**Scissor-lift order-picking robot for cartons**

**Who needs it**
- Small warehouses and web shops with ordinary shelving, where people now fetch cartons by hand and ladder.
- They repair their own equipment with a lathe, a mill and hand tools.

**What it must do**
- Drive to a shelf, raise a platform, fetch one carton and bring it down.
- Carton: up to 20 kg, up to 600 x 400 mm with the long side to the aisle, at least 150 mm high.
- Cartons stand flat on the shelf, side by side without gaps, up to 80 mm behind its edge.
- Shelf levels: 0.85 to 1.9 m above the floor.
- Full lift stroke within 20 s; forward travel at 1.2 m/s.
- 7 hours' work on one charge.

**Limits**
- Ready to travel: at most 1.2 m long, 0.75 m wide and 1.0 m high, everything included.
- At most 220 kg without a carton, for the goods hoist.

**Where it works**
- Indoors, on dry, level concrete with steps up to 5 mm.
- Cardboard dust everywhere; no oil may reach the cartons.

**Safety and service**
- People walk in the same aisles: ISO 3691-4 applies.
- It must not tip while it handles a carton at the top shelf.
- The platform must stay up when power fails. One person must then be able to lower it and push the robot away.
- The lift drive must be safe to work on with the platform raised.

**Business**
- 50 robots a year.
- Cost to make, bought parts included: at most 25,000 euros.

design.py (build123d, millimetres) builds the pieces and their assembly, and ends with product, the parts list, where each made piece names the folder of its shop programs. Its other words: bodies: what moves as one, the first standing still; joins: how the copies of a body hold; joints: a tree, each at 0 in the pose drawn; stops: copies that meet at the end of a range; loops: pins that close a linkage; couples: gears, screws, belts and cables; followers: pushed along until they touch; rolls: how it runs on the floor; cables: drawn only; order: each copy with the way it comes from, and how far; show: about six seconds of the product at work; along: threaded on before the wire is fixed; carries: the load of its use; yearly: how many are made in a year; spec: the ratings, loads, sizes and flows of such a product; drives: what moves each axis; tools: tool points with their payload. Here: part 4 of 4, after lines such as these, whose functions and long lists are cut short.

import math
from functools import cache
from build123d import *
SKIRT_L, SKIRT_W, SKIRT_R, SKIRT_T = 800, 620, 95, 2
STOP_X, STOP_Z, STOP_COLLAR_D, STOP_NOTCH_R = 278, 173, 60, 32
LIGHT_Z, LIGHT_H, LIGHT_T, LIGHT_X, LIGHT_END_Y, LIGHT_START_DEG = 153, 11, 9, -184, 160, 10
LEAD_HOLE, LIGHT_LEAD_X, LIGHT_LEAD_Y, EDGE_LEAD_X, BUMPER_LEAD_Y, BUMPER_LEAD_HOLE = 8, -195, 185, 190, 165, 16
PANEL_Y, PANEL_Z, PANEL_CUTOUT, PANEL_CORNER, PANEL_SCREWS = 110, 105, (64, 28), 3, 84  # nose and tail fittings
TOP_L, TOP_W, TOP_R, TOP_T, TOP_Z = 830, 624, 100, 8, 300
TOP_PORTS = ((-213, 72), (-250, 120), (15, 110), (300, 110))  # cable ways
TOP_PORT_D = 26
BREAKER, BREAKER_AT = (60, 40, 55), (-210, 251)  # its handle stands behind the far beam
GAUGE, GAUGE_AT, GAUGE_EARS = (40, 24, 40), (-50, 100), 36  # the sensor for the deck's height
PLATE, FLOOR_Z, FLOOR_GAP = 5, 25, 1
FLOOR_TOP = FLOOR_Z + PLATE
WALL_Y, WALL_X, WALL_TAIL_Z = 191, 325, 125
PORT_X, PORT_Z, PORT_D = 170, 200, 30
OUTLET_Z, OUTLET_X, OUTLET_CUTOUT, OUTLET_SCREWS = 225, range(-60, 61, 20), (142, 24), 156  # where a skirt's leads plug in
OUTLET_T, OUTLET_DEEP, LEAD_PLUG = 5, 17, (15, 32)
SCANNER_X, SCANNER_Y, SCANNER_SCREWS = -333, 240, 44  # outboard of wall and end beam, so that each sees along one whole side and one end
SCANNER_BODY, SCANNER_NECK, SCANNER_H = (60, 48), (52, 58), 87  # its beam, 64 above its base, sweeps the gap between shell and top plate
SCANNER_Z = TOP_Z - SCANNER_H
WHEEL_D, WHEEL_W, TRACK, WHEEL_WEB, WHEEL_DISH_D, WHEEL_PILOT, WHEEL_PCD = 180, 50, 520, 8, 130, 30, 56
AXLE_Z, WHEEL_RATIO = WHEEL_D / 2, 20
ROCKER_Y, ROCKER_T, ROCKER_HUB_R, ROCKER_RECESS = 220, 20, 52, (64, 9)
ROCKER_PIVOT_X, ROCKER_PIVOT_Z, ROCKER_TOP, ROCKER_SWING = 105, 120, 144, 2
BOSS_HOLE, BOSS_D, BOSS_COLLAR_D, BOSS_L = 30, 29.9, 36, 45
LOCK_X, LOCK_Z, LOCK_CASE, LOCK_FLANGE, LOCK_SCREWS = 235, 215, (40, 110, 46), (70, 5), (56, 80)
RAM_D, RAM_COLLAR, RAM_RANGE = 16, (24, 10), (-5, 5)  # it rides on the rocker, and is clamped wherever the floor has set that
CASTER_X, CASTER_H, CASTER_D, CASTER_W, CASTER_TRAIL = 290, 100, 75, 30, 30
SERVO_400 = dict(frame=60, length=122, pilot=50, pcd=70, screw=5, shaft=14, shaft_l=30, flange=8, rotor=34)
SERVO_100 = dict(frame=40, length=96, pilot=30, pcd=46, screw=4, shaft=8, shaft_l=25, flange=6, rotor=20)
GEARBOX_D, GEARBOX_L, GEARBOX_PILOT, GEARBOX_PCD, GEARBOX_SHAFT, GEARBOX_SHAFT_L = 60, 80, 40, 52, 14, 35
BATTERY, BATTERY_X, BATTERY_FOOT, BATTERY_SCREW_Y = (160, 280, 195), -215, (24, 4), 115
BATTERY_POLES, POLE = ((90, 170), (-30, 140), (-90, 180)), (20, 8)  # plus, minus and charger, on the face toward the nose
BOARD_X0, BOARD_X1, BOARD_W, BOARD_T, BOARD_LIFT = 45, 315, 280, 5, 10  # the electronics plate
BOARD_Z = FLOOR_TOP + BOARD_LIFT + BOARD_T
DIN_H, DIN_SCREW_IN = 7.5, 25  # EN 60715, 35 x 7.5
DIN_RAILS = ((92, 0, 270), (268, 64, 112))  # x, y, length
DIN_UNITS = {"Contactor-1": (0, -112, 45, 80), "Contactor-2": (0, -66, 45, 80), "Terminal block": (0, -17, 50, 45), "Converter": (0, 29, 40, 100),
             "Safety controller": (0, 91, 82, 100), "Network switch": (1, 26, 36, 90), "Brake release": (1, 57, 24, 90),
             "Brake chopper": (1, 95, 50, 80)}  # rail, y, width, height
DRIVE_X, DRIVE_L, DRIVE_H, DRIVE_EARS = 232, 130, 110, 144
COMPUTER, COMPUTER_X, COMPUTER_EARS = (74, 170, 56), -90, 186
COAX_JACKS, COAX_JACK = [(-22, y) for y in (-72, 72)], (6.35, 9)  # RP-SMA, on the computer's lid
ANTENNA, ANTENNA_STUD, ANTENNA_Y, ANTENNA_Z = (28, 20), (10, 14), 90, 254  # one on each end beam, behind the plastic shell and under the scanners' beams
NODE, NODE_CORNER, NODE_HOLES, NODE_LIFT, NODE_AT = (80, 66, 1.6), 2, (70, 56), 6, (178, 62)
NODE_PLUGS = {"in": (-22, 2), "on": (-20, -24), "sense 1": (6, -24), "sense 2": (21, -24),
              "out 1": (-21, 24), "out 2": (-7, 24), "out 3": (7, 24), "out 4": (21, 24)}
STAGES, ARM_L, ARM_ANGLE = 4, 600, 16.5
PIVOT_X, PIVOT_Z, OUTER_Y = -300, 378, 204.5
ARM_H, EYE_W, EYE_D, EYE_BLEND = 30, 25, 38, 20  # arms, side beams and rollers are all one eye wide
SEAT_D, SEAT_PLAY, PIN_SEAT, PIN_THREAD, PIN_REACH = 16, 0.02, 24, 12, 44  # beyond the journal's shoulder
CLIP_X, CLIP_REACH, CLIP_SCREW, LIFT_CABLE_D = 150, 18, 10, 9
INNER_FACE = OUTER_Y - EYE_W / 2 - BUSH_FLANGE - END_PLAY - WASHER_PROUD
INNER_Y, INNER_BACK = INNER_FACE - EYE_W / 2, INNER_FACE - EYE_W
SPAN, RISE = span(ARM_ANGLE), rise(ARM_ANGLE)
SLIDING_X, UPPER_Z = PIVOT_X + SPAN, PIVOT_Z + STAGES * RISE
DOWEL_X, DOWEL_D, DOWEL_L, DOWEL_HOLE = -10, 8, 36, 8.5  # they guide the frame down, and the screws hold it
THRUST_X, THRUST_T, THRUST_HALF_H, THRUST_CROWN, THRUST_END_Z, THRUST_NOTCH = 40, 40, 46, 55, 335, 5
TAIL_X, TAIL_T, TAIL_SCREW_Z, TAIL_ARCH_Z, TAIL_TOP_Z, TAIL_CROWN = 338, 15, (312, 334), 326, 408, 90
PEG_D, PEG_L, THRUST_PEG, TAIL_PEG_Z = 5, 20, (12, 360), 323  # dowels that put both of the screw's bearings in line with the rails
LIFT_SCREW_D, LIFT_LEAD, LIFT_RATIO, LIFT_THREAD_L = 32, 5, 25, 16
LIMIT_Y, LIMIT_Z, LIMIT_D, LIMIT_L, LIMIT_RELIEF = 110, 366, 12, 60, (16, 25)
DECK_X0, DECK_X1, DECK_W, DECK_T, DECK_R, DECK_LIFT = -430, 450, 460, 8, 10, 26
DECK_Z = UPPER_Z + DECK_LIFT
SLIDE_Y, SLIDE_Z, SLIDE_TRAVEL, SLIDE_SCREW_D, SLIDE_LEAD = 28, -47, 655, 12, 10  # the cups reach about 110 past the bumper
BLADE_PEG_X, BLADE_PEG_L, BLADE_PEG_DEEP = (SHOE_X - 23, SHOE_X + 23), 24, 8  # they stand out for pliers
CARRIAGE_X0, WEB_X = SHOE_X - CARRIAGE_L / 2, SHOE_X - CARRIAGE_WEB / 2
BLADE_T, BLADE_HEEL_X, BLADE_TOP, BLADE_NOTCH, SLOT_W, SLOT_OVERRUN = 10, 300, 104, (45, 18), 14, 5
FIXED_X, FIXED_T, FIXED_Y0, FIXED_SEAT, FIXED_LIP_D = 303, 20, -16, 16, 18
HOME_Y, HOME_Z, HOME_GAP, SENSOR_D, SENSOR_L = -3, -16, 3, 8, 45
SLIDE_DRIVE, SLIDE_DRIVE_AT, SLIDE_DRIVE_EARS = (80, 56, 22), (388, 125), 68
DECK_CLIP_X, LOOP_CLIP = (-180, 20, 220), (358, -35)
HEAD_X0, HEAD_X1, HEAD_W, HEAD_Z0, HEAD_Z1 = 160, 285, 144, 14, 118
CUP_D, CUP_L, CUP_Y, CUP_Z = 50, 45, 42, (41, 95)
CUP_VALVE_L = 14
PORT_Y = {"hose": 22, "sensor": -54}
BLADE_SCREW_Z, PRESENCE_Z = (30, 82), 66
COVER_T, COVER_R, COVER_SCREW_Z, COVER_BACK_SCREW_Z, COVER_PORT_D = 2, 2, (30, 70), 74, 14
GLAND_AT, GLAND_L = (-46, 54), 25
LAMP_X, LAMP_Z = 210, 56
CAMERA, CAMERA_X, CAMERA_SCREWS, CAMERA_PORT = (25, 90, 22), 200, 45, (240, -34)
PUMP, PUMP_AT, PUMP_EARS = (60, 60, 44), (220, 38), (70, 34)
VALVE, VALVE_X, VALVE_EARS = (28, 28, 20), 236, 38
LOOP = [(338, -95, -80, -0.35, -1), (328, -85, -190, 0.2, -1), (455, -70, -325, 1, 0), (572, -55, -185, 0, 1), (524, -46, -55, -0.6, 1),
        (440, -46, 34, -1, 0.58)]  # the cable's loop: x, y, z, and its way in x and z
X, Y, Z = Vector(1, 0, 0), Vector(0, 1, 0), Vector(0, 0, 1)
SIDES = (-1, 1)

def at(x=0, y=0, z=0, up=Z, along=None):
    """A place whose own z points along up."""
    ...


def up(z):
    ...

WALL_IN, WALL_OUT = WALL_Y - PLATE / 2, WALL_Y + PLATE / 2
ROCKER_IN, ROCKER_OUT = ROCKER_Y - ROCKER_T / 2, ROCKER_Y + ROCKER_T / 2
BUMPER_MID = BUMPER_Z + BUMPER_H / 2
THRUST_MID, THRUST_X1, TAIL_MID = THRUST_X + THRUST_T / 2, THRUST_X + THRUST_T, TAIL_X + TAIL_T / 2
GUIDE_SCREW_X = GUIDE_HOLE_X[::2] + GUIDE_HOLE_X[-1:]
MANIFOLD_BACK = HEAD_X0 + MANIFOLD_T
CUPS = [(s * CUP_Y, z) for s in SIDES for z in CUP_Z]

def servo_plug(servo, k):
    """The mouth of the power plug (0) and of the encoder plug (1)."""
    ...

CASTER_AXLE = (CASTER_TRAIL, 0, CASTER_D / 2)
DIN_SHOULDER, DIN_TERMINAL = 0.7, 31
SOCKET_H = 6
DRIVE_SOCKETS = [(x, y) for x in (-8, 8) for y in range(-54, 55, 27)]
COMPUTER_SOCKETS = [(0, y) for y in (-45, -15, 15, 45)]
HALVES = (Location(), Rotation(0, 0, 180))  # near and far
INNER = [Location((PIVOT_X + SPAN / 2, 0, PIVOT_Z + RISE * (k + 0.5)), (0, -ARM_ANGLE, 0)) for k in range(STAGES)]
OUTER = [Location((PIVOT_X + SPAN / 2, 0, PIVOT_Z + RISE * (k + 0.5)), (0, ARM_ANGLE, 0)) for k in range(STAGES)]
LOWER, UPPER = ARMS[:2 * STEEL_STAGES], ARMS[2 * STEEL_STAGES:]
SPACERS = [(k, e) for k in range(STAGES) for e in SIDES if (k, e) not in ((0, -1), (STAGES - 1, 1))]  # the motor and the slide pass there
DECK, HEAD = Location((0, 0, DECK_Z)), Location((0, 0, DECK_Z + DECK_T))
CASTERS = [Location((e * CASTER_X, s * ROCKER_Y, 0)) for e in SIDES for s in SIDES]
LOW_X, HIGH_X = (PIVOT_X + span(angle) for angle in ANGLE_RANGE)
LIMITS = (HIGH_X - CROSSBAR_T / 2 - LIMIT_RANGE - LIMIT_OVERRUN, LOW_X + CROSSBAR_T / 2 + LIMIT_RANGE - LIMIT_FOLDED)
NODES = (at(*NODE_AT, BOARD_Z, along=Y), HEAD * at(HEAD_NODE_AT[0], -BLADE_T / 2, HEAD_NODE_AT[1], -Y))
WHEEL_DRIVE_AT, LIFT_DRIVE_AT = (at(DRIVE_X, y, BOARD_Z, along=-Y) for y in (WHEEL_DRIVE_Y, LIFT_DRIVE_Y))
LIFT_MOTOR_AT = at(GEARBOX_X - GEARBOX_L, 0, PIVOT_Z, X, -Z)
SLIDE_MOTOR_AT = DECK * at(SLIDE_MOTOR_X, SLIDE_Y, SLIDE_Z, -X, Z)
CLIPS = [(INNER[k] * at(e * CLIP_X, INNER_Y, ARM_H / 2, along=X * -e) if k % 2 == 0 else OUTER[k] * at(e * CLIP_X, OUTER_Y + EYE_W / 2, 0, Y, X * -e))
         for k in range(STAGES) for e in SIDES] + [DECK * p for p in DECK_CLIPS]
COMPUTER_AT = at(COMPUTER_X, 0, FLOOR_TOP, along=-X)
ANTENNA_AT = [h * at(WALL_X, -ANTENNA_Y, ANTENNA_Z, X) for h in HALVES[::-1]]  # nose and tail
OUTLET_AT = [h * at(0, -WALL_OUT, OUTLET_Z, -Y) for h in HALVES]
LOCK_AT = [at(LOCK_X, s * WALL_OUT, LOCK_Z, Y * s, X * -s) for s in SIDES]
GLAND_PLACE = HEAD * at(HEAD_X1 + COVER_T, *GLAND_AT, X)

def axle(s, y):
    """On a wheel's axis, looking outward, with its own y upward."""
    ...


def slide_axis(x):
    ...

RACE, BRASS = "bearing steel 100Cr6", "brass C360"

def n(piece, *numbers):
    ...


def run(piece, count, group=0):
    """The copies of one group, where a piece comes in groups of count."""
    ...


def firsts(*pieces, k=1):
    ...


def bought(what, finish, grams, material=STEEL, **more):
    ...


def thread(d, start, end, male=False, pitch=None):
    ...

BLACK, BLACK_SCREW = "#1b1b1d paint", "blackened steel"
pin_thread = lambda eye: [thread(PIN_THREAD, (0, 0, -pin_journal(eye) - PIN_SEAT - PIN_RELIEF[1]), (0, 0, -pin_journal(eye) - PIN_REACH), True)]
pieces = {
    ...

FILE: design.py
    "Hose barb": bought("hose barb M5 for 4 mm bore", "brass", 3, BRASS, threads=[thread(5, (0, 0, 0), (0, 0, -4), True)]),
    "Vacuum sensor": bought("vacuum switch M5, 24 V", "black plastic", 8, "PC", threads=[thread(5, (0, 0, 0), (0, 0, -4), True)]),
    "Vacuum pump": bought("twin-head diaphragm vacuum pump 24 V 18 W, 20 L/min, 70 kPa", "black plastic", 330, "PA6-GF30"),
    "Release valve": bought("solenoid valve 3/2, 24 V 2 W", "grey plastic", 45, "PA6-GF30"),
    "Wall grommet": bought(f"grommet {PORT_D} for {PLATE} mm wall", "black rubber", 4, "rubber EPDM"),
    "Top grommet": bought(f"grommet {TOP_PORT_D} for {TOP_T} mm wall", "black rubber", 4, "rubber EPDM"),
    "Cover grommet": bought(f"grommet {COVER_PORT_D} for {COVER_T} mm wall", "black rubber", 1, "rubber EPDM"),
    "Cable clip": bought("stand-off cable saddle for an M4 screw, with cable tie", "black plastic", 3, "PA6"),
    "Loop gland": {"bought": "GLAND M16", "finish": "black plastic"}, "Gland nut": {"bought": "ISO4035 M16x1.5"}, "Bumper nut": {"bought": "CLINCH M5"},
    "Beam dowel": {"bought": f"ISO2338 {PEG_D}x{PEG_L}"}, "Blade dowel": {"bought": f"ISO2338 {PEG_D}x{BLADE_PEG_L}"},
    "Plate standoff": bought("hexagon standoff M5 x 10, male and female", "zinc steel", 4, threads=[thread(5, (0, 0, 0), (0, 0, -6), True), thread(5, (0, 0, BOARD_LIFT), (0, 0, 1))]),
    "Board standoff": bought("hexagon standoff M3 x 6, male and female", "brass", 1, BRASS, threads=[thread(3, (0, 0, 0), (0, 0, -5), True), thread(3, (0, 0, NODE_LIFT), (0, 0, 1))]),
    "Frame dowel": {"bought": f"ISO2338 {DOWEL_D}x{DOWEL_L}"}, "Limit switch nut": {"bought": "ISO4035 M12x1"}, "Sensor nut": {"bought": "ISO4035 M8x1"},
    "Tie bolt": {"bought": "ISO4017 M10x45", "finish": "zinc steel"}, "Tie washer": {"bought": "ISO7089 M10", "finish": "zinc steel"},
    **{name: {"bought": what, "finish": BLACK_SCREW} for what, names in {
        "ISO4762 M3x6": ["Board screw"], "ISO4762 M3x8": ["Pump screw"], "ISO4762 M3x16": ["Carriage screw"],
        "ISO4762 M4x10": ["Housing foot screw", "Scanner screw", "Socket panel screw", "Clip screw"], "ISO4762 M4x18": ["Slide nut screw", "Lift block screw"],
        "ISO4762 M4x60": ["Slide motor screw"], "ISO4762 M5x8": ["Bracket screw"], "ISO4762 M5x10": ["Post screw", "Lock screw"], "ISO4762 M5x12": ["Plate screw"],
        "ISO4762 M5x16": ["Motor screw"], "ISO4762 M5x20": ["Gearbox screw", "Blade screw"], "ISO4762 M5x25": ["Lift rail screw", "Manifold screw"],
        "ISO4762 M6x10": ["Battery screw"], "ISO4762 M6x16": ["Prop screw"], "ISO4762 M6x20": ["Bell screw"], "ISO4762 M6x30": ["Housing screw", "Tail beam screw"],
        "ISO4762 M8x12": ["Caster screw"], "ISO4762 M8x16": ["Wheel screw"], "ISO4762 M8x25": ["Thrust beam screw", "Lift nut screw"],
        "ISO4762 M8x30": ["Spacer screw"], "ISO4762 M10x55": ["Frame screw"], "ISO7089 M12": ["Pin washer"], "ISO7040 M12": ["Pin nut"],
        "ISO7380 M3x6": ["Camera screw"], "ISO7380 M4x6": ["Mounting rail screw"], "ISO7380 M4x8": ["Cover screw"], "ISO7380 M4x10": ["Panel screw"],
        "ISO7380 M5x8": ["Skirt screw"], "ISO7380 M5x10": ["Bumper screw"], "ISO4017 M5x10": ["Shell screw"], "ISO7089 M5": ["Shell washer"],
        "ISO10642 M4x14": ["Slide rail screw"], "ISO10642 M5x20": ["Hanger screw"],
        "ISO10642 M6x20": ["Top plate screw", "Deck screw"], "ISO10642 M8x25": ["Pad screw"],
        "ISO4026 M3x5": ["Slide set screw"], "ISO4026 M5x10": ["Lift set screw"], "ISO4026 M8x8": ["Channel plug"]}.items() for name in names},
}
for name, listed in {"Pivot pin": pin_thread(EYE_W), "Rocker pin": pin_thread(ROCKER_T),
                     "Rocker boss": [thread(PIN_THREAD, (0, 0, -PIN_SEAT - 1), (0, 0, -BOSS_L))],
                     "Thrust beam": [thread(LIMIT_D, (LIMIT_RELIEF[1], LIMIT_Y, LIMIT_Z), (THRUST_T, LIMIT_Y, LIMIT_Z), pitch=1)],
                     "Tail beam": [thread(LIMIT_D, (0, LIMIT_Y, LIMIT_Z), (TAIL_T, LIMIT_Y, LIMIT_Z), pitch=1)],
                     "Crossbar": [thread(PIN_THREAD, (0, s * (INNER_FACE - PIN_SEAT - 1), 0), (0, s * (INNER_FACE - PIN_REACH - 3), 0)) for s in SIDES]}.items():
    pieces[name]["threads"] = listed

# ---------------------------------------------------------------- bodies, joints and joins
SIDE_NAMES = ("near", "far")
PINS_ON_ARMS = 6 * STAGES
CROSSBAR_PINS, LUG_PINS = (PINS_ON_ARMS + 1, PINS_ON_ARMS + 2), (PINS_ON_ARMS + 3, PINS_ON_ARMS + 4)
# Screws, and the pins of crossbar and rockers, go in with thread locker, and the manifold's plugs and fittings with thread sealant.
# Pins are tightened to 50 N m, or 21 kN: 230 MPa on the hardened washer, which is set in with grease, and 50 to 70 on the bare spot face under it.
bodies, joints, loops, couples, followers, stops, joins = {"base": ["Chassis floor-1"]}, [], [], [], [], [], []


def joint(name, kind, on, point, axis, copies, **more):
    """A body on its joint; both take the one name."""
    bodies[name] = copies
    joints.append({"name": name, "type": kind, "on": on, "moves": name, "at": list(point), "axis": list(axis), **more})


def join(first, others, how):
    joins.extend([first, other, how] for other in others)


def arm(kind, a):
    """Arm a of its kind, counted from the floor up, near before far."""
    return f"{kind.title()} arm-{a + 1}" if a < len(LOWER) else f"Upper {kind} arm-{a + 1 - len(LOWER)}"


def pivot(x, level, y=0):
    return [x, y, PIVOT_Z + level * RISE]


for i, (side, s) in enumerate(zip(SIDE_NAMES, SIDES)):
    k, rocker, wall = i + 1, f"{side.title()} rocker-1", f"Chassis wall-{i + 1}"
    joint(f"{side} rocker", "hinge", "base", (ROCKER_PIVOT_X, s * ROCKER_Y, ROCKER_PIVOT_Z), Y,
          [rocker, *firsts("Wheel gearbox", "Wheel motor", "Bearing housing", "Housing circlip", "Caster pad", k=k), f"Caster plate-{k + 2}",
           *run("Rocker bush", 2, i), *run("Wheel bearing outer", 2, i), *run("Pad screw", 2, i), *run("Caster screw", 4, i + 2),
           *run("Gearbox screw", 4, i), *run("Motor screw", 4, i), *run("Housing screw", 4, i)],
          range=[-ROCKER_SWING, ROCKER_SWING], holds_by="load")
    stops += [{"joint": f"{side} rocker", "at": e * ROCKER_SWING, "between": [rocker, f"Rocker stop-{k}"]} for e in SIDES]
    # Free, the rockers follow the floor; with their rams clamped, they move the raised robot's tipping line from their pins to the tail casters.
    # A ram holds without pushing: its 10 N take 7 N off a braked wheel that carries 430 to 500.
    joint(f"{side} lock", "slide", "base", (LOCK_X, s * ROCKER_Y, LOCK_Z), Z, n("Lock ram", k), range=list(RAM_RANGE))
    followers.append({"joint": f"{side} lock", "between": [f"Lock ram-{k}", rocker], "toward": -1})
    joint(f"{side} wheel", "hinge", f"{side} rocker", (0, s * TRACK / 2, AXLE_Z), Y,
          [*firsts("Stub axle", "Drive wheel", "Axle circlip", "Wheel gearbox output", k=k), *run("Wheel bearing inner", 2, i), *run("Wheel screw", 4, i)])
    joint(f"{side} wheel rotor", "hinge", f"{side} rocker", (0, s * (ROCKER_IN - GEARBOX_L), AXLE_Z), Y, firsts("Wheel motor rotor", "Wheel gearbox input", k=k))
    couples.append({"follows": f"{side} wheel rotor", "drive": f"{side} wheel", "ratio": WHEEL_RATIO,
                    "between": firsts("Wheel gearbox input", "Wheel gearbox output", k=k), "unit": True})
    # The chassis is MAG welded, located by its tabs.
    join(wall, ["Chassis floor-1", *run("End beam", 2), *firsts("Caster shelf", "Top bar", "Rocker stop", "Rocker boss", k=k)], "weld")
    join(rocker, run("Rocker bush", 2, i), "press")
    join(f"Stub axle-{k}", run("Wheel bearing inner", 2, i), "press")
    join(f"Skirt-{k}", firsts("Safety edge", "Long light sleeve", "Short light sleeve", k=k), "glue")
    join(f"Skirt-{k}", run("Bumper nut", 4, i), "press")
    join(f"Top bar-{k}", [f"Frame dowel-{k}"], "press")
    join(f"{side.title()} beam-1", run("Beam bush", 2, i), "press")
    join(f"Roller-{k}", run("Roller bush", 2, i), "press")

for i, place in enumerate(CASTERS):
    joint(f"swivel {i + 1}", "hinge", "base" if i < 2 else f"{SIDE_NAMES[i - 2]} rocker", (place * up(CASTER_H - 12)).position, Z, n("Caster fork", i + 1))
    joint(f"caster {i + 1}", "hinge", f"swivel {i + 1}", (place * at(*CASTER_AXLE)).position, Y, n("Caster wheel", i + 1))

joint("lift", "slide", "base", pivot(SLIDING_X, 0), -X,
      [*firsts("Crossbar", "Lift nut"), *run("Lift block", 2), *run("Block shim", 2), *run("Lift block screw", 8), *run("Lift nut screw", 6),
       *n("Pivot pin", *CROSSBAR_PINS), *n("Shoulder washer", *CROSSBAR_PINS)],
      range=[round(SLIDING_X - LOW_X, 1), round(SLIDING_X - HIGH_X, 1)])
joint("lift spindle", "hinge", "base", pivot(THRUST_MID, 0), X,
      [*firsts("Lift spindle", "Tail bearing inner", "Lift locknut", "Lift coupling", "Lift gearbox output"), *run("Thrust bearing inner", 2), *run("Lift set screw", 2)])
joint("lift rotor", "hinge", "base", LIFT_MOTOR_AT.position, X, firsts("Lift motor rotor", "Lift gearbox input"))
couples += [{"follows": "lift spindle", "drive": "lift", "ratio": 360 / LIFT_LEAD, "between": firsts("Lift spindle", "Lift nut"), "unit": True},
            {"follows": "lift rotor", "drive": "lift spindle", "ratio": LIFT_RATIO, "between": firsts("Lift gearbox input", "Lift gearbox output"), "unit": True}]
join("Lift spindle-1", [*run("Thrust bearing inner", 2), "Tail bearing inner-1"], "press")
join("Thrust beam-1", run("Beam dowel", 2), "press")
join("Tail beam-1", run("Beam dowel", 2, 1), "press")

for k in range(STAGES):
    inner, middle = f"inner {k + 1}", PIVOT_X + SPAN / 2
    spacers = [copy for i, (level, _) in enumerate(SPACERS) if level == k for copy in (f"Arm spacer-{i + 1}", *run("Spacer screw", 2, i))]
    clips = run("Cable clip", 2, k) + run("Clip screw", 2, k)
    joint(inner, "hinge", f"near outer {k}" if k else "base", pivot(PIVOT_X, k, -OUTER_Y if k else 0), Y,
          [arm("inner", 2 * k), arm("inner", 2 * k + 1), *spacers, *run("Pivot pin", 6, k), *run("Shoulder washer", 6, k), *run("Pin washer", 6, k), *run("Pin nut", 6, k),
           *(clips if k % 2 == 0 else [])])
    if k:
        loops.append({"between": [f"far outer {k}", inner], "at": pivot(PIVOT_X, k, OUTER_Y), "axis": list(Y)})
    for i, (side, s) in enumerate(zip(SIDE_NAMES, SIDES)):
        a, outer = 2 * k + i, f"{side} outer {k + 1}"
        joint(outer, "hinge", inner, pivot(middle, k + 0.5, s * OUTER_Y), Y, [arm("outer", a), *run("Arm bush", 6, a), *(clips if k % 2 and i else [])])
        loops.append({"between": [outer, f"inner {k}" if k else "lift"], "at": pivot(SLIDING_X, k, s * OUTER_Y), "axis": list(Y)})
        join(arm("outer", a), run("Arm bush", 6, a), "press")

ON_DECK, LUG_NUTS = range(2 * STAGES + 1, len(CLIPS) + 1), (PINS_ON_ARMS + 1, PINS_ON_ARMS + 2)
joint("deck", "hinge", f"near outer {STAGES}", pivot(PIVOT_X, STAGES, -OUTER_Y), Y,
      [*firsts("Deck", "Slide rail", "Slide bearing block", "Slide end block", "Slide bell", "Slide motor", "Slide drive", "Home switch"), *run("Roller track", 2),
       *run("Deck lug", 2), *run("Low buffer", 2, 1), *run("Deck screw", 8), *run("Slide rail screw", len(GUIDE_SCREW_X)), *run("Hanger screw", 4), *run("Slide bearing outer", 3),
       *run("Slide motor screw", 2), *n("Housing foot screw", 7, 8), *n("Pivot pin", *LUG_PINS), *n("Shoulder washer", *LUG_PINS), *n("Pin washer", *LUG_NUTS),
       *n("Pin nut", *LUG_NUTS), *n("Cable clip", *ON_DECK), *n("Clip screw", *ON_DECK), "Sensor nut-1"])
loops.append({"between": [f"far outer {STAGES}", "deck"], "at": pivot(PIVOT_X, STAGES, OUTER_Y), "axis": list(Y)})
for i, (side, s) in enumerate(zip(SIDE_NAMES, SIDES)):
    joint(f"{side} roller", "hinge", f"inner {STAGES}", pivot(SLIDING_X, STAGES, s * OUTER_Y), Y, [f"Roller-{i + 1}", *run("Roller bush", 2, i)])
    loops.append({"between": ["deck", f"{side} roller"], "type": "slot", "at": pivot(SLIDING_X, STAGES, s * OUTER_Y), "axis": list(Y), "along": list(X)})

joint("slide", "slide", "deck", slide_axis(WEB_X).position, -X,
      [*firsts("Carriage", "Slide block", "Slide nut", "Blade", "Manifold", "Hose barb", "Vacuum sensor", "Carton sensor", "Vacuum pump", "Release valve", "Head cover",
               "Status lamp", "Carton camera", "Cover grommet", "Loop gland", "Gland nut"),
       "Node board-2", "Button nut-5", "Sensor nut-2", *run("Board standoff", 4, 1), *run("Board screw", 4, 1), *run("Carriage screw", 4),
       *run("Slide nut screw", 4), *run("Blade screw", 2), *run("Manifold screw", 2), *run("Channel plug", 4), *run("Suction cup", 4), *run("Pump screw", 4),
       *run("Cover screw", 5), *run("Camera screw", 2), *run("Cup valve", 4), *run("Blade dowel", 2)], range=[0, SLIDE_TRAVEL])
joint("slide spindle", "hinge", "deck", slide_axis(FIXED_X).position, X,
      [*firsts("Slide spindle", "Slide locknut", "Slide coupling", "Slide motor rotor"), *run("Slide bearing inner", 3), *run("Slide set screw", 2)])
couples.append({"follows": "slide spindle", "drive": "slide", "ratio": 360 / SLIDE_LEAD, "between": firsts("Slide spindle", "Slide nut"), "unit": True})
join("Slide spindle-1", run("Slide bearing inner", 3), "press")
join("Carriage-1", run("Blade dowel", 2), "press")
ON_RAIL = {rail: [name if "-" in name else f"{name}-1" for name, unit in DIN_UNITS.items() if unit[0] == k] for k, rail in enumerate(firsts("Mounting rail", "Short rail"))}
for rail_copy, units in ON_RAIL.items():
    join(rail_copy, units, "clamp")


# ---------------------------------------------------------------- order of assembly
def put(copies, way=None, travel=60):
    step = {"put": [copies] if isinstance(copies, str) else list(copies)}
    return {**step, "from": list(way), "travel": travel} if way else step


def group(name, *steps):
    return {"group": name, "steps": list(steps)}


def each_side(piece, count=1, travel=60, first=0, way=1):
    """The near copies from the near side, then the far ones from theirs."""
    return [put(run(piece, count, first + i), Y * (s * way), travel) for i, s in enumerate(SIDES)]


def turned_round(way, i):
    return Vector(way.X, way.Y) * (1 - 2 * i) + Z * way.Z


def drive_unit(i):
    k, out = i + 1, Y * SIDES[i]
    bearing = lambda b: [f"Wheel bearing outer-{2 * i + b}", f"Wheel bearing inner-{2 * i + b}"]
    return [group(f"hub {k}", put(f"Bearing housing-{k}"), put(bearing(1), -out), put(bearing(2), -out), put(f"Housing circlip-{k}", -out),
                  put(f"Stub axle-{k}", out), put(f"Axle circlip-{k}", -out)),
            group(f"drive unit {k}", put(f"{SIDE_NAMES[i].title()} rocker-1"), put(f"Rocker bush-{2 * i + 1}", out), put(f"Rocker bush-{2 * i + 2}", -out),
                  put(firsts("Wheel gearbox", "Wheel gearbox input", "Wheel gearbox output", k=k), -out), put(run("Gearbox screw", 4, i), out),
                  put(f"@hub {k}", out), put(run("Housing screw", 4, i), -out, 120),
                  put(firsts("Wheel motor", "Wheel motor rotor", k=k), -out), put(run("Motor screw", 4, i), -out, 150),
                  put(f"Drive wheel-{k}", out), put(run("Wheel screw", 4, i), out), put(f"Caster pad-{k}", -Z), put(run("Pad screw", 2, i), -Z),
                  put(firsts("Caster plate", "Caster fork", "Caster wheel", k=k + 2), -Z), put(run("Caster screw", 4, i + 2), -Z, 120)),
            put(f"Boss washer-{k}", out), put(f"@drive unit {k}", out, 320), put(f"Rocker pin-{k}", out, 130),
            put(firsts("Rocker lock", "Lock ram", k=k), out, 120), put(run("Lock screw", 4, i), out, 120)]


def cover_half(i):
    k, side, tail = i + 1, turned_round(-Y, i), turned_round(X, i)
    panel = ["Obstacle camera-1"] if i else ["Charging block-1", *run("Charging contact", 2)]
    return [group(f"scanner {k}", put(f"Scanner bracket-{k}"), put(f"Scanner-{k}", Z), put(run("Scanner screw", 2, i), -Z)),
            put(f"@scanner {k}", side, 150), put(run("Bracket screw", 2, i), side, 150), put(f"Socket panel-{k}", side, 150), put(run("Socket panel screw", 2, i), side, 150),
            group(f"skirt {k}", put(f"Skirt-{k}"), put(run("Bumper nut", 2, 2 * i), tail, 20), put(run("Bumper nut", 2, 2 * i + 1), -tail, 20), put(f"Safety edge-{k}", side),
                  put(firsts("Long light", "Long light sleeve", k=k), side - tail, 100), put(firsts("Short light", "Short light sleeve", k=k), side + tail, 100),
                  put(f"Stop collar-{k}", side), put(f"Stop button-{k}", side), put(f"Button nut-{k}", -side),
                  put("Key switch-1" if i else "Reset button-1", -tail), put(f"Button nut-{k + 2}", tail), put(panel, -tail), put(run("Panel screw", 2, i), tail)),
            put(f"@skirt {k}", side, 340), put(run("Skirt screw", 4, 2 * i), side),
            put(run("Skirt screw", 2, 4 * i + 2), -tail), put(run("Skirt screw", 2, 4 * i + 3), tail), put(run("Lead plug", len(OUTLET_X), i), side, 130)]


def bolted(s, pin, nut_number=None):
    """A pivot pin from outside, and its washer and nut from inside."""
    return [put(n("Pivot pin", pin), Y * s, 90), *(put(n(piece, nut_number or pin), Y * -s, 30) for piece in ("Pin washer", "Pin nut"))]


def under_deck(s, pin):
    """A roller's pin, whose washer and nut come in from the tail, under the slide's motor."""
    return [bolted(s, pin)[0], *({"put": n(piece, pin), "path": [[0, -25 * s, 0], [0, 0, -50], [200, 0, 0]]} for piece in ("Pin washer", "Pin nut"))]


def stage(k):
    spacers = [i for i, (level, _) in enumerate(SPACERS) if level == k]
    steps = [group(f"inner frame {k + 1}", put(arm("inner", 2 * k)), put(n("Arm spacer", *(i + 1 for i in spacers)), Y), put(arm("inner", 2 * k + 1), Y),
                   *(put(n("Spacer screw", *(2 * i + 1 + (s > 0) for i in spacers)), Y * s) for s in SIDES), *each_side("Shoulder washer", 3, first=2 * k)),
             put(f"@inner frame {k + 1}", Z, 250)]
    for i, s in enumerate(SIDES):
        a, bushes, first = 2 * k + i, run("Arm bush", 6, 2 * k + i), 6 * k + 3 * i + 1
        foot = bolted(s, first - 4) if k else [put(n("Pivot pin", CROSSBAR_PINS[i]), Y * s, 90)]
        steps += [*bolted(s, first), group(f"outer arm {a + 1}", put(arm("outer", a)), put(bushes[::2], Y * s), put(bushes[1::2], Y * -s)),
                  put(f"@outer arm {a + 1}", Y * s, 150), *bolted(s, first + 1), *foot]
    way = (CLIPS[2 * k] * up(1)).position - CLIPS[2 * k].position
    return [*steps, put(run("Cable clip", 2, k), way), put(run("Clip screw", 2, k), way)]


# With the lift in place, a spanner reaches the shell screws under the top plate. With a shell off, a hand reaches that skirt's plugs;
# bumpers, skirts, posts, battery, electronics and drive units then come off with the robot on its wheels.
order = [
    put("Chassis floor-1"), put("Chassis wall-1", Z), put("Chassis wall-2", Z), put(run("Caster shelf", 2), -Z),
    put("End beam-1", -X, 100), put("End beam-2", X, 100), put(run("Top bar", 2), Z), *each_side("Rocker boss"), *each_side("Rocker stop"),
    *each_side("Wall grommet", 2),
    *(step for k in (1, 2) for step in (put(firsts("Caster plate", "Caster fork", "Caster wheel", k=k), -Z, 120), put(run("Caster screw", 4, k - 1), -Z, 120))),
    *drive_unit(0), *drive_unit(1), put("Computer-1", -X, 400), put(n("Housing foot screw", 5, 6), Z, 300), put("Battery-1", -X, 400), put(run("Battery screw", 2), Z, 300),
    put(run("Plate standoff", 4), Z, 300),
    group("electronics", put("Electronics plate-1"), put(list(ON_RAIL), Z), put(run("Mounting rail screw", 4), Z),
          *(put(unit, Y, 330) for units in ON_RAIL.values() for unit in units),
          put(firsts("Wheel drive", "Lift drive"), Z, 130), put(run("Housing foot screw", 4), Z, 130),
          put(run("Board standoff", 4), Z, 130), put("Node board-1", Z, 130), put(run("Board screw", 4), Z, 130)),
    put("@electronics", X, 400), put(run("Plate screw", 4), Z, 300),
    *(step for k, e in enumerate(SIDES, 1) for step in (put(f"Antenna-{k}", X * e), put(f"Antenna nut-{k}", X * -e, 20))),
    put(run("Cover post", 8), Z, 280), put(run("Post screw", 16), Z, 280), *cover_half(0), *cover_half(1),
    put("Nose bumper-1", -X, 150), put(n("Bumper screw", 1, 2, 7, 8), -X), put("Tail bumper-1", X, 150), put(n("Bumper screw", 3, 4, 5, 6), X),
    *each_side("Shell", travel=360), put(run("Shell washer", 8), Z), put(run("Shell screw", 8), Z), put(run("Frame dowel", 2), Z),
    group("top", put("Top plate-1"), put("Breaker-1", -Z), put("Breaker handle-1", Z), put(run("Top grommet", 4), Z), put("Height sensor-1", Z),
          put(n("Housing foot screw", 9, 10), Z)),
    put("@top", Z, 100), put(run("Top plate screw", 4), Z),
    group("lift gear", put("Lift bell-1"), put(firsts("Lift gearbox", "Lift gearbox input", "Lift gearbox output"), -X), put(run("Gearbox screw", 4, 2), X, 100),
          put(firsts("Lift motor", "Lift motor rotor"), -X), put(run("Motor screw", 4, 2), -X, 150)),
    group("lower frame", put("Crossbar-1"), put(firsts("Lift spindle", "Lift nut"), X, 330), put(run("Lift nut screw", 6), X), *each_side("Block shim"),
          put(firsts("Lift rail", "Lift block"), -Y), put(firsts("Lift rail", "Lift block", k=2), Y), *each_side("Lift block screw", 4, 30, way=-1),
          put("Thrust beam-1", -X, 100), put(run("High buffer", 2), X, 30), put(run("Low buffer", 2), Z, 30), put("Limit switch-1", X, 70), put("Limit switch nut-1", X, 30),
          put(firsts("Thrust bearing outer", "Thrust bearing inner"), -X, 100), put(firsts("Thrust bearing outer", "Thrust bearing inner", k=2), -X, 100),
          put("Lift locknut-1", -X), put("Bearing ring-1", -X), put("Lift coupling-1", -X), put("Lift set screw-2", Z),
          put("@lift gear", -X, 100), put(run("Bell screw", 4), -X), put("Lift set screw-1", Z),
          put(firsts("Tail bearing outer", "Tail bearing inner"), X),
          group("tail", put("Tail beam-1"), put("Limit switch-2", X), put("Limit switch nut-2", X)), put("@tail", X),
          put("Tie bar-1", Z), *each_side("Beam dowel"), *each_side("Beam dowel", first=2),
          *(step for i, s in enumerate(SIDES) for step in (
              group(f"beam {i + 1}", put(f"{SIDE_NAMES[i].title()} beam-1"), put(f"Beam bush-{2 * i + 1}", Y * s), put(f"Beam bush-{2 * i + 2}", Y * -s)),
              put(f"@beam {i + 1}", Y * s))),
          *each_side("Thrust beam screw", 2), *each_side("Tail beam screw", 2), *each_side("Lift rail screw", 4), *each_side("Tie washer"), *each_side("Tie bolt")),
    put("@lower frame", Z, 100), put(run("Frame screw", 8), Z, 130), put("Service prop-1", Z), put("Spindle lock-1", Z), put("Prop screw-1", Z),
    *each_side("Shoulder washer", first=PINS_ON_ARMS),
    *(step for k in range(STAGES) for step in stage(k)),
    group("head", put("Manifold-1"), put(n("Channel plug", 1, 2), Z), *each_side("Channel plug", first=2), put(run("Cup valve", 4), -X), put(run("Suction cup", 4), -X),
          put(firsts("Hose barb", "Vacuum sensor"), X), put("Carton sensor-1", -X), put("Sensor nut-2", X), put("Blade-1", X), put(run("Manifold screw", 2), -X),
          put(firsts("Vacuum pump", "Release valve"), Y, 100), put(run("Pump screw", 4), Y, 100),
          put(run("Board standoff", 4, 1), -Y, 30), put("Node board-2", -Y, 30), put(run("Board screw", 4, 1), -Y, 30),
          group("hood", put("Head cover-1"), put("Carton camera-1", Z), put(run("Camera screw", 2), -Z, 130), put("Status lamp-1", -Y), put("Button nut-5", Y, 40),
                put("Loop gland-1", X), put("Gland nut-1", -X, 20), put("Cover grommet-1", Z)),
          put("@hood", X, 140), *each_side("Cover screw", 2), put("Cover screw-5", X)),
    group("deck", put("Deck-1"), put(firsts("Slide rail", "Slide block"), -Z), put(run("Slide rail screw", len(GUIDE_SCREW_X)), Z),
          put("Carriage-1", -Z), put(run("Carriage screw", 4), -Z), put(firsts("Slide spindle", "Slide nut"), -X, 130), put(run("Slide nut screw", 4), -X),
          put("Slide bearing block-1", X, 170), put(n("Hanger screw", 1, 2), Z),
          *(put(firsts("Slide bearing outer", "Slide bearing inner", k=k), way) for k, way in ((1, X), (2, X), (3, -X))),
          put("Slide locknut-1", X), put("Slide end block-1", -X), put(n("Hanger screw", 3, 4), Z), put("Slide bell-1", X), put("Slide coupling-1", X),
          put(firsts("Slide motor", "Slide motor rotor"), X), put(run("Slide motor screw", 2), X, 130), put(run("Slide set screw", 2), -Z), put("Home switch-1", X), put("Sensor nut-1", X, 20),
          put("@head", Z), put(run("Blade dowel", 2), -Y), put(run("Blade screw", 2), -Y), put("Slide drive-1", -Z), put(n("Housing foot screw", 7, 8), -Z),
          put(run("Roller track", 2) + run("Deck lug", 2), -Z), put(run("Deck screw", 8), Z), *each_side("Shoulder washer", first=PINS_ON_ARMS + 2),
          put(run("Low buffer", 2, 1), -Z, 30), put(n("Cable clip", *ON_DECK), -Z), put(n("Clip screw", *ON_DECK), -Z)),
    put("@deck", Z, 150), *(step for numbers in zip(SIDES, LUG_PINS, LUG_NUTS) for step in bolted(*numbers)),
    *(step for i, s in enumerate(SIDES) for step in (
        group(f"roller {i + 1}", put(f"Roller-{i + 1}"), put(f"Roller bush-{2 * i + 1}", Y * s), put(f"Roller bush-{2 * i + 2}", Y * -s)),
        put(f"@roller {i + 1}", Y * s), *under_deck(s, PINS_ON_ARMS - 3 + 3 * i))),
]


# ---------------------------------------------------------------- cables
# Rails
#   48 V, 60 A: battery -> breaker, whose lockable handle stands on the top plate -> two contactors in series -> fused distribution block. 10 mm2 single cores.
#     wheel drive, 2 x 25 A peak, 2 x 6 mm2 -> each wheel motor: power and brake 1.5 mm2, and an encoder cable
#     lift drive, 30 A peak, 2 x 2.5 mm2 -> lift motor: power and brake 1.5 mm2, and an encoder cable; <- the height sensor, its second encoder
#     slide drive, 10 A peak, by the hybrid cable up the scissor (48 V, 24 V, CAN, STO, Ethernet) -> slide motor, its encoder and the home switch
#     brake chopper: it takes what the drives return while the contactors are open
#   Precharge, 2.5 A peak, 1.5 mm2: first contactor's output -> the chopper's fuse, relay and 22 ohm -> distribution block. With both mirror contacts shut, the safety
#     controller closes the first contactor and that relay; the second follows when the chopper reports the bus within 2 V of the battery, after about 0.4 s.
#   24 V, 10 A: converter, fed behind the breaker but ahead of the contactors, so that a stop keeps the vacuum.
#     computer -> one CAN line to the wheel and lift drives and the base node, and one by the distribution block to the deck
#     computer <-> the antennas at nose and tail, each by its own coaxial lead
#     network switch <-> computer, safety controller, both scanners, and with power the obstacle camera and, by hybrid cable and loop, the carton camera
#     safety controller <- both stop buttons, scanners, side edges and bumpers, obstacle camera, key switch, reset button, both limit switches,
#                          the wheel drive's encoder outputs, both mirror contacts, the chopper's bus-ready contact, the rocker locks' state switches
#                       -> STO and safe brake inputs of all three drives, both contactor coils, the precharge relay, the release of both rocker locks (0.35 A each),
#                          the scanners' choice of field
#     brake release, charged from this rail: while the key is held over, its own cell opens the wheel brakes, so that a dead robot can be pushed, or the lift's,
#       so that a spanner winds the stack up or down (14 N m at most); the unpowered drive shorts the windings, so a stack that is let go only creeps
#     base node board -> four lights
#     head node board, by the loop from the slide drive -> pump (0.75 A, and 3 A to start), valve, lamp; <- vacuum sensor, carton sensor
#   54.6 V, 20 A: charging contacts -> the battery's charging input, which leaves them dead away from the charger.
# A scanner, edge, bumper or the obstacle camera makes the drives brake on their motors, and then brings STO and the spring brakes (IEC 61800-5-2 SS1).
# A stop button does the same, and then opens both contactors.
# The two scanners see all round, 277 above the floor, and their fields grow with the wheels' speed. The obstacle camera guards the floor ahead,
# where the lying test piece of ISO 3691-4 stays under their beams.
# The wheels pass 0.1 m/s only nose first, and while the low limit switch reports the stack folded. Deck and motor overhang the tail's bumper,
# so the tail field is never muted and ends 300 behind the cable's loop; from 0.1 m/s the robot stops in 7 mm.
# The scissor is open, so lift and slide move only while a field of 1.4 m all round, the nose included, is clear (ISO 13855); the slide also needs both locks clamped.
# That field is cut back only while the scanners find a rack's uprights as their reference contour, and then only to the rack's face:
# the strip between rack and robot stays guarded. Away from a rack, standing still mutes nothing.
BEND = 3.4  # radius in diameters
POWER_D, MOTOR_D, SIGNAL_D, THIN_D, COAX_D, HOSE_D = 7, 7, 4.5, 2.4, 2.8, 5.5
cables = []


def cable(d, *corners, body="base", finish="black rubber"):
    """Straight runs between the corners, each rounded. A name among them gives the body of those that follow."""
    way = []
    for corner in corners:
        if isinstance(corner, str):
            body = corner
        else:
            way.append((body, Vector(corner)))
    runs = [(b - a).normalized() for (_, a), (_, b) in zip(way, way[1:])]
    through = [(*way[0], runs[0])]
    for (name, p), before, after in zip(way[1:], runs, runs[1:]):
        back = BEND * d * math.tan(math.radians(before.get_angle(after)) / 2)
        through += [(name, p - before * back, before), (name, p + after * back, after)]
    through.append((*way[-1], runs[-1]))
    kept = [stop for stop, before in zip(through[1:], through) if (stop[1] - before[1]).dot(stop[2]) > 1]
    smooth(d, [through[0], *kept], finish)


def smooth(d, through, finish="black rubber"):
    cables.append({"d": d, "finish": finish, "through": [[name, [round(v, 2) for v in p], [round(v, 4) for v in way.normalized()]] for name, p, way in through]})


def where(place, *point):
    return (place * Location(point)).position


def above(point, z):
    return Vector(point.X, point.Y, z)


def down_to(point, z):
    return [above(point, z), point]


def bridge(d, a, b, z, **more):
    cable(d, a, above(a, z), *down_to(b, z), **more)


def terminal(name, side, offset=0):
    k, y, _, high = DIN_UNITS[name]
    return Vector(DIN_RAILS[k][0] + side * DIN_TERMINAL, y + offset, BOARD_Z + DIN_H + DIN_SHOULDER * high)


def terminals(name, offsets):
    """Hands out a unit's terminals in turn: those toward the nose by -1, and those toward the tail by 1."""
    free = {side: list(offsets) for side in SIDES}
    return lambda side, end=0: terminal(name, side, free[side].pop(end))


plus, minus, charge = (Vector(BATTERY_X - BATTERY[0] / 2 - POLE[1], y, FLOOR_TOP + z) for y, z in BATTERY_POLES)
wheel_socket, lift_socket = ([where(place, *p, DRIVE_H + SOCKET_H) for p in DRIVE_SOCKETS] for place in (WHEEL_DRIVE_AT, LIFT_DRIVE_AT))
computer_socket = [where(COMPUTER_AT, *p, COMPUTER[2] + SOCKET_H) for p in COMPUTER_SOCKETS]
safety, bus, supply = terminals("Safety controller", range(-36, 37, 6)), terminals("Terminal block", range(-20, 21, 8)), terminals("Converter", range(-15, 16, 10))
network, release = terminals("Network switch", range(-12, 13, 8)), terminals("Brake release", (-6, 6))
base_node, head_node = ({name: where(place, *p, NODE_LIFT + NODE[2]) for name, p in NODE_PLUGS.items()} for place in NODES)
LOW_RUN, HIGH_RUN = 200, 256  # the heights at which the harness crosses the bay, and the battery
NOSE_RUN, SIDE_RUN = plus.X - 27, BATTERY[1] / 2 + 10  # and where it passes the battery
RED, YELLOW, VIOLET, GREEN = (f"{colour} rubber" for colour in ("red", "yellow", "violet", "green"))


def round_battery(socket, s):
    return [socket, Vector(NOSE_RUN, socket.Y, socket.Z), Vector(NOSE_RUN, s * SIDE_RUN, socket.Z)]


def from_breaker(e):
    stud, x = Vector(BREAKER_AT[0] + 10 * e, BREAKER_AT[1], TOP_Z - TOP_T - BREAKER[2]), 5 * e - PORT_X
    return [stud, above(stud, PORT_Z), Vector(x, WALL_OUT + 25, PORT_Z), Vector(x, SIDE_RUN, PORT_Z)]


cable(POWER_D, *round_battery(plus, 1), *reversed(from_breaker(-1)), finish=RED)
cable(POWER_D, *from_breaker(1), Vector(COMPUTER_X, SIDE_RUN, PORT_Z), *down_to(terminal("Contactor-1", -1, -6), PORT_Z), finish=RED)
cable(POWER_D, *round_battery(minus, -1), Vector(COMPUTER_X, -SIDE_RUN, minus.Z), *down_to(bus(-1), minus.Z))
bridge(POWER_D, terminal("Contactor-1", 1), terminal("Contactor-2", -1), LOW_RUN - 38, finish=RED)
bridge(POWER_D, terminal("Contactor-2", 1), bus(-1), LOW_RUN - 38, finish=RED)
bridge(SIGNAL_D, terminal("Contactor-1", -1, 8), supply(-1), LOW_RUN - 16, finish=RED)
bridge(POWER_D + 2, bus(1), wheel_socket[0], LOW_RUN)
bridge(POWER_D, bus(1), lift_socket[0], LOW_RUN - 10)
bridge(SIGNAL_D, bus(1), terminal("Brake chopper", -1), LOW_RUN - 24)
bridge(SIGNAL_D, terminal("Contactor-1", 1, -10), terminal("Brake chopper", -1, -12), LOW_RUN - 20, finish=RED)  # precharge, from between the contactors
bridge(THIN_D, safety(1), terminal("Brake chopper", -1, 12), LOW_RUN - 30, finish=YELLOW)  # its relay, and the bus-ready contact
bridge(SIGNAL_D, bus(1), supply(-1), LOW_RUN - 40)
bridge(SIGNAL_D, supply(1), bus(-1, -1), LOW_RUN - 34)
bridge(SIGNAL_D, supply(-1), computer_socket[1], LOW_RUN - 46)
bridge(SIGNAL_D, supply(-1), safety(1), LOW_RUN - 34)
for socket_, level in ((base_node["in"], 46), (network(-1), 34), (release(-1), 28)):
    bridge(SIGNAL_D, supply(1), socket_, LOW_RUN - level)
bridge(SIGNAL_D, computer_socket[2], bus(-1), LOW_RUN - 60, finish=VIOLET)
bridge(SIGNAL_D, computer_socket[3], wheel_socket[5], LOW_RUN + 8, finish=VIOLET)
bridge(SIGNAL_D, wheel_socket[6], lift_socket[4], LOW_RUN - 16, finish=VIOLET)
bridge(SIGNAL_D, lift_socket[5], base_node["on"], LOW_RUN - 16, finish=VIOLET)
for socket_, level in ((computer_socket[0], -16), (safety(1), 22), (bus(1), 16)):
    bridge(SIGNAL_D, socket_, network(-1), LOW_RUN - level, finish=GREEN)
for k in (1, 2):
    bridge(THIN_D, safety(1), terminal(f"Contactor-{k}", 1, 16), LOW_RUN - 50 - 4 * k, finish=YELLOW)  # coil
    bridge(THIN_D, safety(-1), terminal(f"Contactor-{k}", -1, 17), LOW_RUN - 22 - 4 * k, finish=YELLOW)  # mirror contact
for socket_, level in ((wheel_socket[7], 4), (lift_socket[6], 10), (bus(1), 28)):
    bridge(SIGNAL_D, safety(1), socket_, LOW_RUN - level, finish=YELLOW)
for socket_, level in ((wheel_socket[9], 24), (lift_socket[9], 28)):
    bridge(THIN_D, release(1), socket_, LOW_RUN - level, finish=YELLOW)
for place, jack in zip(ANTENNA_AT, COAX_JACKS):
    cable(COAX_D, where(place, 0, 0, -ANTENNA_STUD[1]), where(place, 0, 0, PORT_X - WALL_X),
          *down_to(where(COMPUTER_AT, *jack, COMPUTER[2] + COAX_JACK[1]), ANTENNA_Z))

for i, s in enumerate(SIDES):
    for k, d in enumerate((MOTOR_D, SIGNAL_D)):
        plug, level = where(axle(s, ROCKER_IN - GEARBOX_L), *servo_plug(SERVO_400, k)), LOW_RUN + 16 + 16 * i + 8 * k
        cable(d, *reversed(down_to(wheel_socket[1 + 2 * i + k], level)), f"{SIDE_NAMES[i]} rocker", *down_to(plug, level), finish=("orange rubber", GREEN)[k])
    lead, lane = where(LOCK_AT[i], s * LOCK_CASE[0] / 2, -15, LOCK_CASE[2] / 2 + 5), s * (WALL_IN - 20)
    cable(SIGNAL_D, lead, Vector(PORT_X + 6, lead.Y, lead.Z), Vector(PORT_X + 6, lane, lead.Z), *down_to(safety(1, -1), lead.Z), finish=YELLOW)
for k, d in enumerate((MOTOR_D, SIGNAL_D)):
    plug, port, level = where(LIFT_MOTOR_AT, *servo_plug(SERVO_400, k)), Vector(*TOP_PORTS[0]) + X * (4.5 - 9 * k), HIGH_RUN - 8 * k
    cable(d, plug, Vector(plug.X, port.Y, plug.Z), above(port, TOP_Z + 25), above(port, level), *down_to(lift_socket[1 + k], level))

high_switch, low_switch = Vector(LIMITS[0] - LIMIT_L, LIMIT_Y, LIMIT_Z), Vector(LIMITS[1] + LIMIT_L, LIMIT_Y, LIMIT_Z)
high_port, low_port, arch = Vector(*TOP_PORTS[2]) + X * 3, Vector(*TOP_PORTS[3]), TAIL_ARCH_Z - 6
gauge, gauge_port = Vector(GAUGE_AT[0] + GAUGE[0] / 2, GAUGE_AT[1] + 6, TOP_Z + 25), Vector(TOP_PORTS[2][0] - 3, GAUGE_AT[1] + 6)
cable(SIGNAL_D, high_switch, above(high_port, LIMIT_Z), above(high_port, HIGH_RUN), *down_to(safety(1), HIGH_RUN), finish=YELLOW)
cable(SIGNAL_D, low_switch, low_switch + X * 17, above(low_switch + X * 17, arch), above(low_port, arch), above(low_port, HIGH_RUN + 8),
      *down_to(safety(1), HIGH_RUN + 8), finish=YELLOW)
cable(SIGNAL_D, gauge, above(gauge_port, gauge.Z), above(gauge_port, HIGH_RUN + 8), *down_to(lift_socket[7], HIGH_RUN + 8))

for i, half in enumerate(HALVES):
    near = lambda x, y, z: where(half, x, y, z)
    for lift, socket_, colour in ((-5, safety(-1), YELLOW), (5, network(1), GREEN)):  # the scanner's own leads go in by the wall's grommet
        face, z = Vector(SCANNER_X, -SCANNER_Y, SCANNER_Z + 15 + lift) + Vector(1, -1).normalized() * SCANNER_BODY[0] / 2, PORT_Z + lift
        lane, inside = face.Y - 8, 20 - WALL_IN
        cable(SIGNAL_D, near(*face), near(face.X + 8, lane, face.Z), near(face.X + 50, lane, face.Z), near(4 - PORT_X, lane, z), near(4 - PORT_X, inside, z),
              near(-OUTLET_SCREWS / 2, inside, z), *down_to(socket_, z), finish=colour)

    # Each fitting of a skirt has its lead to a plug of the socket panel, and the harness goes on from behind that.
    light_z, end_x, under_scanner = LIGHT_Z + LIGHT_H / 2, SKIRT_L / 2, SCANNER_Z - 23
    leads = [(THIN_D, 250, [(30 - end_x, -PANEL_Y, PANEL_Z), (40 - end_x, -PANEL_Y, PANEL_Z), (40 - end_x, -PANEL_Y, under_scanner), (30 - end_x, -WALL_OUT, under_scanner),
                            (30 - end_x, -250, under_scanner), (-270, -250, under_scanner), (-240, -250, OUTLET_Z)], safety(-1)),
             (THIN_D, 262, [(LIGHT_LEAD_X, -SKIRT_W / 2, light_z), (LIGHT_LEAD_X, -298, light_z), (LIGHT_LEAD_X, -298, OUTLET_Z)], base_node[f"out {1 + 2 * i}"]),
             ((POWER_D, SIGNAL_D)[i], 283, [(end_x - 24, -PANEL_Y, PANEL_Z), (end_x - 49, -PANEL_Y, PANEL_Z), (end_x - 49, -PANEL_Y, OUTLET_Z)], network(1) if i else None),
             (THIN_D, 275, [(end_x, -BUMPER_LEAD_Y, BUMPER_MID), (end_x - 14, -BUMPER_LEAD_Y, BUMPER_MID), (end_x - 14, -BUMPER_LEAD_Y, OUTLET_Z), (end_x - 40, -250, OUTLET_Z)], safety(-1)),
             (THIN_D, 270, [(end_x, -LIGHT_LEAD_Y, light_z), (end_x - 24, -LIGHT_LEAD_Y, light_z), (end_x - 24, -LIGHT_LEAD_Y, OUTLET_Z), (end_x - 58, -250, OUTLET_Z)], base_node[f"out {2 + 2 * i}"]),
             (SIGNAL_D, 265, [(STOP_X, 41 - SKIRT_W / 2, STOP_Z), (STOP_X, -252, STOP_Z), (STOP_X, -252, OUTLET_Z)], safety(-1)),
             (THIN_D, 259, [(EDGE_LEAD_X, -SKIRT_W / 2, BUMPER_MID), (EDGE_LEAD_X, -259, BUMPER_MID), (EDGE_LEAD_X, -259, OUTLET_Z)], safety(-1))]
    for x, (d, lane, start, socket_) in zip(OUTLET_X, leads):
        joins_lane = [] if start[-1][1] == -lane else [(start[-1][0] - math.copysign(20 * (start[-1][1] < -WALL_OUT), start[-1][0]), -lane, OUTLET_Z)]
        cable(d, *(near(*p) for p in (*start, *joins_lane, (x, -lane, OUTLET_Z))), where(OUTLET_AT[i], x, 0, OUTLET_T + LEAD_PLUG[1]))
        behind = [where(OUTLET_AT[i], x, 0, -OUTLET_DEEP), near(x, -SIDE_RUN, OUTLET_Z)]
        if socket_:
            cable(d, *behind, *down_to(socket_, OUTLET_Z))
        else:
            cable(d, *behind, *reversed(round_battery(charge, -1)))
for x, socket_ in ((OUTLET_X[0], release(-1)), (OUTLET_X[2], safety(-1))):  # the key's release contacts, and the obstacle camera's output pair
    branch = where(OUTLET_AT[1], x, 4, -OUTLET_DEEP)
    cable(THIN_D, branch, branch - Y * 20, *down_to(socket_, branch.Z), finish=YELLOW)

# The hybrid cable climbs the far arms, tied to two saddles on each, with a bow round each pivot.
BOW, BOW_PAST = 40, 10
on_inner = lambda k, x: where(INNER[k], x, INNER_BACK if abs(x) == ARM_L / 2 else INNER_Y, ARM_H / 2 + CLIP_REACH)
on_outer = lambda k, x: where(OUTER[k], x + math.copysign(BOW_PAST, x) * (abs(x) == ARM_L / 2), OUTER_Y + EYE_W / 2 + CLIP_REACH, 0)
along = lambda place, e: where(place, e, 0, 0) - place.position
riser, climb, EYE_X = Vector(*TOP_PORTS[1]), [], ARM_L / 2
deck_run = Vector(0, SLIDE_DRIVE_AT[1], DECK_Z - CLIP_REACH)
for k in range(STAGES):
    name, spot, place, e = (f"far outer {k + 1}", on_outer, OUTER[k], -1) if k % 2 else (f"inner {k + 1}", on_inner, INNER[k], 1)
    climb += [(name, spot(k, e * x), along(place, e)) for x in (-EYE_X, CLIP_SCREW - CLIP_X, CLIP_X - CLIP_SCREW, EYE_X)[k == 0:]]
    onward = deck_run + X * PIVOT_X if k == STAGES - 1 else (on_inner if k % 2 else on_outer)(k + 1, e * EYE_X)
    start = climb[-1][1]
    climb.append((name, (start + onward) / 2 + X * e * BOW * (onward - start).length / 70, onward - start))
feed = bus(-1)
cable(LIFT_CABLE_D, feed, above(feed, HIGH_RUN - 16), above(riser, HIGH_RUN - 16), above(riser, TOP_Z + 6))
start = [(name, Vector(p), Vector(way)) for name, p, way in cables.pop()["through"]]
smooth(LIFT_CABLE_D, [*start, ("base", riser + Vector(-40, 10, PIVOT_Z + 8), Z - X * 0.3), ("inner 1", on_inner(0, -235) + Vector(0, -18, 10), along(INNER[0], 1) + Y * 0.4),
                      *climb, ("deck", deck_run + X * PIVOT_X, X), *(("deck", deck_run + X * x, X) for x in (*DECK_CLIP_X, SLIDE_DRIVE_AT[0] - SLIDE_DRIVE[0] / 2))])

# The loose loop lets the head run the length of the deck. A saddle holds one end, clear of the motor, and a gland the other.
loop_start, loop_tie = where(DECK, LOOP_CLIP[0], SLIDE_DRIVE_AT[1] - SLIDE_DRIVE[1] / 2, -11), where(CLIPS[-1], CLIP_SCREW, 0, CLIP_REACH)
smooth(LIFT_CABLE_D, [("deck", loop_start, -Y), ("deck", Vector(loop_start.X, SLIDE_Y - 10, loop_start.Z), -Y), ("deck", loop_tie + Y * 5, -Y), ("deck", loop_tie - Y * 5, -Y),
                      *(("deck", Vector(x, y, DECK_Z + z), Vector(u, 0, w)) for x, y, z, u, w in LOOP),
                      ("slide", where(GLAND_PLACE, 0, 0, GLAND_L), -X), ("slide", where(GLAND_PLACE, 0, 0, -12), -X)])

slide_drive = lambda x, y: where(DECK, SLIDE_DRIVE_AT[0] + x, SLIDE_DRIVE_AT[1] + y, -SLIDE_DRIVE[2] / 2)
power, encoder = (where(SLIDE_MOTOR_AT, *servo_plug(SERVO_100, k)) for k in range(2))
home, side_in, end_in = where(DECK, BLADE_HEEL_X + HOME_GAP + SENSOR_L, HOME_Y, HOME_Z), slide_drive(30, -SLIDE_DRIVE[1] / 2), slide_drive(SLIDE_DRIVE[0] / 2, 0)
under = where(DECK, power.X, SLIDE_DRIVE_AT[1], -SLIDE_DRIVE[2])
cable(SIGNAL_D, power, above(under, power.Z), under, body="deck")
cable(SIGNAL_D, encoder, encoder + X * 30, Vector(encoder.X + 30, end_in.Y, end_in.Z), end_in, body="deck")
cable(THIN_D, home, home + X * 14, above(home + Vector(30, 0, 0), side_in.Z), Vector(side_in.X, home.Y, side_in.Z), side_in, body="deck")

in_head = lambda *p: where(HEAD, *p)
over_blade, front, slack = (BLADE_TOP + HEAD_Z1) / 2 + 1, -30, HEAD_Z0 + 6  # what leads to the cover hangs down to slack, so that it slides back to be unplugged
to_plug = lambda name, y=front: [Vector(head_node[name].X, y, head_node[name].Z), head_node[name]]
pump_y, valve_y, hose_y = BLADE_T / 2 + PUMP[1] - 12, BLADE_T / 2 + VALVE[1], PORT_Y["hose"]
tail_end = where(GLAND_PLACE, 0, 0, -12)
for corners in (
        [in_head(PUMP_AT[0] + 10, pump_y, PUMP_AT[1] + PUMP[2] / 2), in_head(PUMP_AT[0] + 10, pump_y, over_blade), in_head(PUMP_AT[0], front, over_blade), *to_plug("out 1")],
        [in_head(VALVE_X, valve_y, CUP_Z[1] - 1), in_head(VALVE_X, valve_y + 10, CUP_Z[1] - 1), in_head(VALVE_X, valve_y + 10, over_blade),
         in_head(VALVE_X - 3, front + 4, over_blade), *to_plug("out 2", front + 4)],
        [in_head(LAMP_X, 30 - HEAD_W / 2 - COVER_T, LAMP_Z - 6), in_head(LAMP_X, front - 4, LAMP_Z - 6), in_head(LAMP_X, front - 4, slack), in_head(254, front - 10, slack),
         in_head(254, front - 10, 66), *to_plug("out 3", front - 10)],
        [in_head(MANIFOLD_BACK + 26, PORT_Y["sensor"], CUP_Z[1]), in_head(head_node["sense 2"].X, PORT_Y["sensor"], CUP_Z[1]), *to_plug("sense 2", PORT_Y["sensor"])],
        [in_head(HEAD_X0 - 4 + SENSOR_L, 0, PRESENCE_Z), in_head(212, 0, PRESENCE_Z), in_head(212, 52, PRESENCE_Z), in_head(212, 52, over_blade),
         in_head(212, front - 6, over_blade), *to_plug("sense 1", front - 6)],
        [tail_end, tail_end - X * 9, in_head(266, -62, slack + 4), in_head(228, -62, slack + 4), *to_plug("in", front - 6)]):
    cable(THIN_D, *corners, body="slide")

cable(SIGNAL_D, in_head(CAMERA_X + CAMERA[0] / 2, CAMERA_PORT[1], HEAD_Z1 + 19), in_head(*CAMERA_PORT, HEAD_Z1 + 19), in_head(*CAMERA_PORT, HEAD_Z1 - 22),
      in_head(CAMERA_PORT[0], *GLAND_AT), tail_end, body="slide")
turn = VALVE_X + VALVE[0] / 2 + 8 + BEND * HOSE_D + 1
cable(HOSE_D, in_head(MANIFOLD_BACK + 10, hose_y, CUP_Z[1]), in_head(VALVE_X - VALVE[0] / 2 - 8, hose_y, CUP_Z[1]), body="slide", finish="blue plastic")
cable(HOSE_D, in_head(VALVE_X + VALVE[0] / 2 + 8, hose_y, CUP_Z[1]), in_head(turn, hose_y, CUP_Z[1]), in_head(turn, hose_y, PUMP_AT[1]),
      in_head(PUMP_AT[0] + PUMP[0] / 2 + 8, hose_y, PUMP_AT[1]), body="slide", finish="blue plastic")

LIFT_STROKE = joints[[j["name"] for j in joints].index("lift")]["range"]
CUP_LIP_X = HEAD_X0 - CUP_VALVE_L - CUP_L  # the deck takes cartons to 530 deep: one of 600 x 400 stands with its long side to the aisle
product = {
    "name": "Scissor-lift carton picking robot",
    "yearly": 50,
    "pieces": pieces, "bodies": bodies, "joins": joins, "joints": joints, "loops": loops, "couples": couples, "followers": followers, "stops": stops,
    "order": order, "cables": cables,
    "rolls": {"along": list(X), "wheels": [[f"{side} wheel", f"Drive wheel-{i + 1}"] for i, side in enumerate(SIDE_NAMES)]
              + [[f"caster {k}", f"Caster wheel-{k}"] for k in range(1, len(CASTERS) + 1)]},
    # Current limits hold the wheels to what their gearboxes bear, and the slide to six tenths of what tips the raised robot with its rockers locked, so that the braked wheels keep their grip.
    # The lift's limit is that of the folded stack; the drive lowers it as the arms rise
    "drives": [*({"joint": f"{side} wheel", "by": firsts("Wheel motor", "Wheel motor rotor", k=i + 1), "rated": 23.8, "peak": 44, "speed": 900, "brake": True}
                 for i, side in enumerate(SIDE_NAMES)),
               {"joint": "lift", "by": firsts("Lift motor", "Lift motor rotor"), "rated": 23000, "peak": 23000, "speed": 10, "brake": True},
               {"joint": "slide", "by": firsts("Slide motor", "Slide motor rotor"), "rated": 120, "peak": 120, "speed": 250}],
    # Shelf and deck carry the carton. The cups only draw it along: 100 N at a friction of 0.5, of the 415 N that their lips seal at 0.6 bar.
    "tools": [{"on": "Deck-1", "at": [(DECK_X0 + CUP_LIP_X) / 2, 0, DECK_Z + DECK_T], "payload_kg": 20}],
    "carries": [{"on": ["Deck-1"], "newtons": 200}],
    "show": [{"move": {"lift": LIFT_STROKE[0]}, "seconds": 0.5}, {"move": {"roll": -600}, "seconds": 1.1},
             {"move": {"lift": LIFT_STROKE[1]}, "seconds": 1.6}, {"move": {"slide": SLIDE_TRAVEL}, "seconds": 0.9}, {"move": {"slide": 0}, "seconds": 0.9},
             {"move": {"lift": LIFT_STROKE[0]}, "seconds": 1.5}, {"move": {"roll": 0}, "seconds": 1.1}],
    "spec": {"grams": 196000,
             "volts": 48, "watts": 150, "run_hours": 7,
             "flows": [{"of": "air", "bar": -0.6, "bore": 2.5, "in": list(in_head(CUP_LIP_X + 2, *CUPS[0])), "out": list(in_head(MANIFOLD_BACK + 9, hose_y, CUP_Z[1]))}]},
}
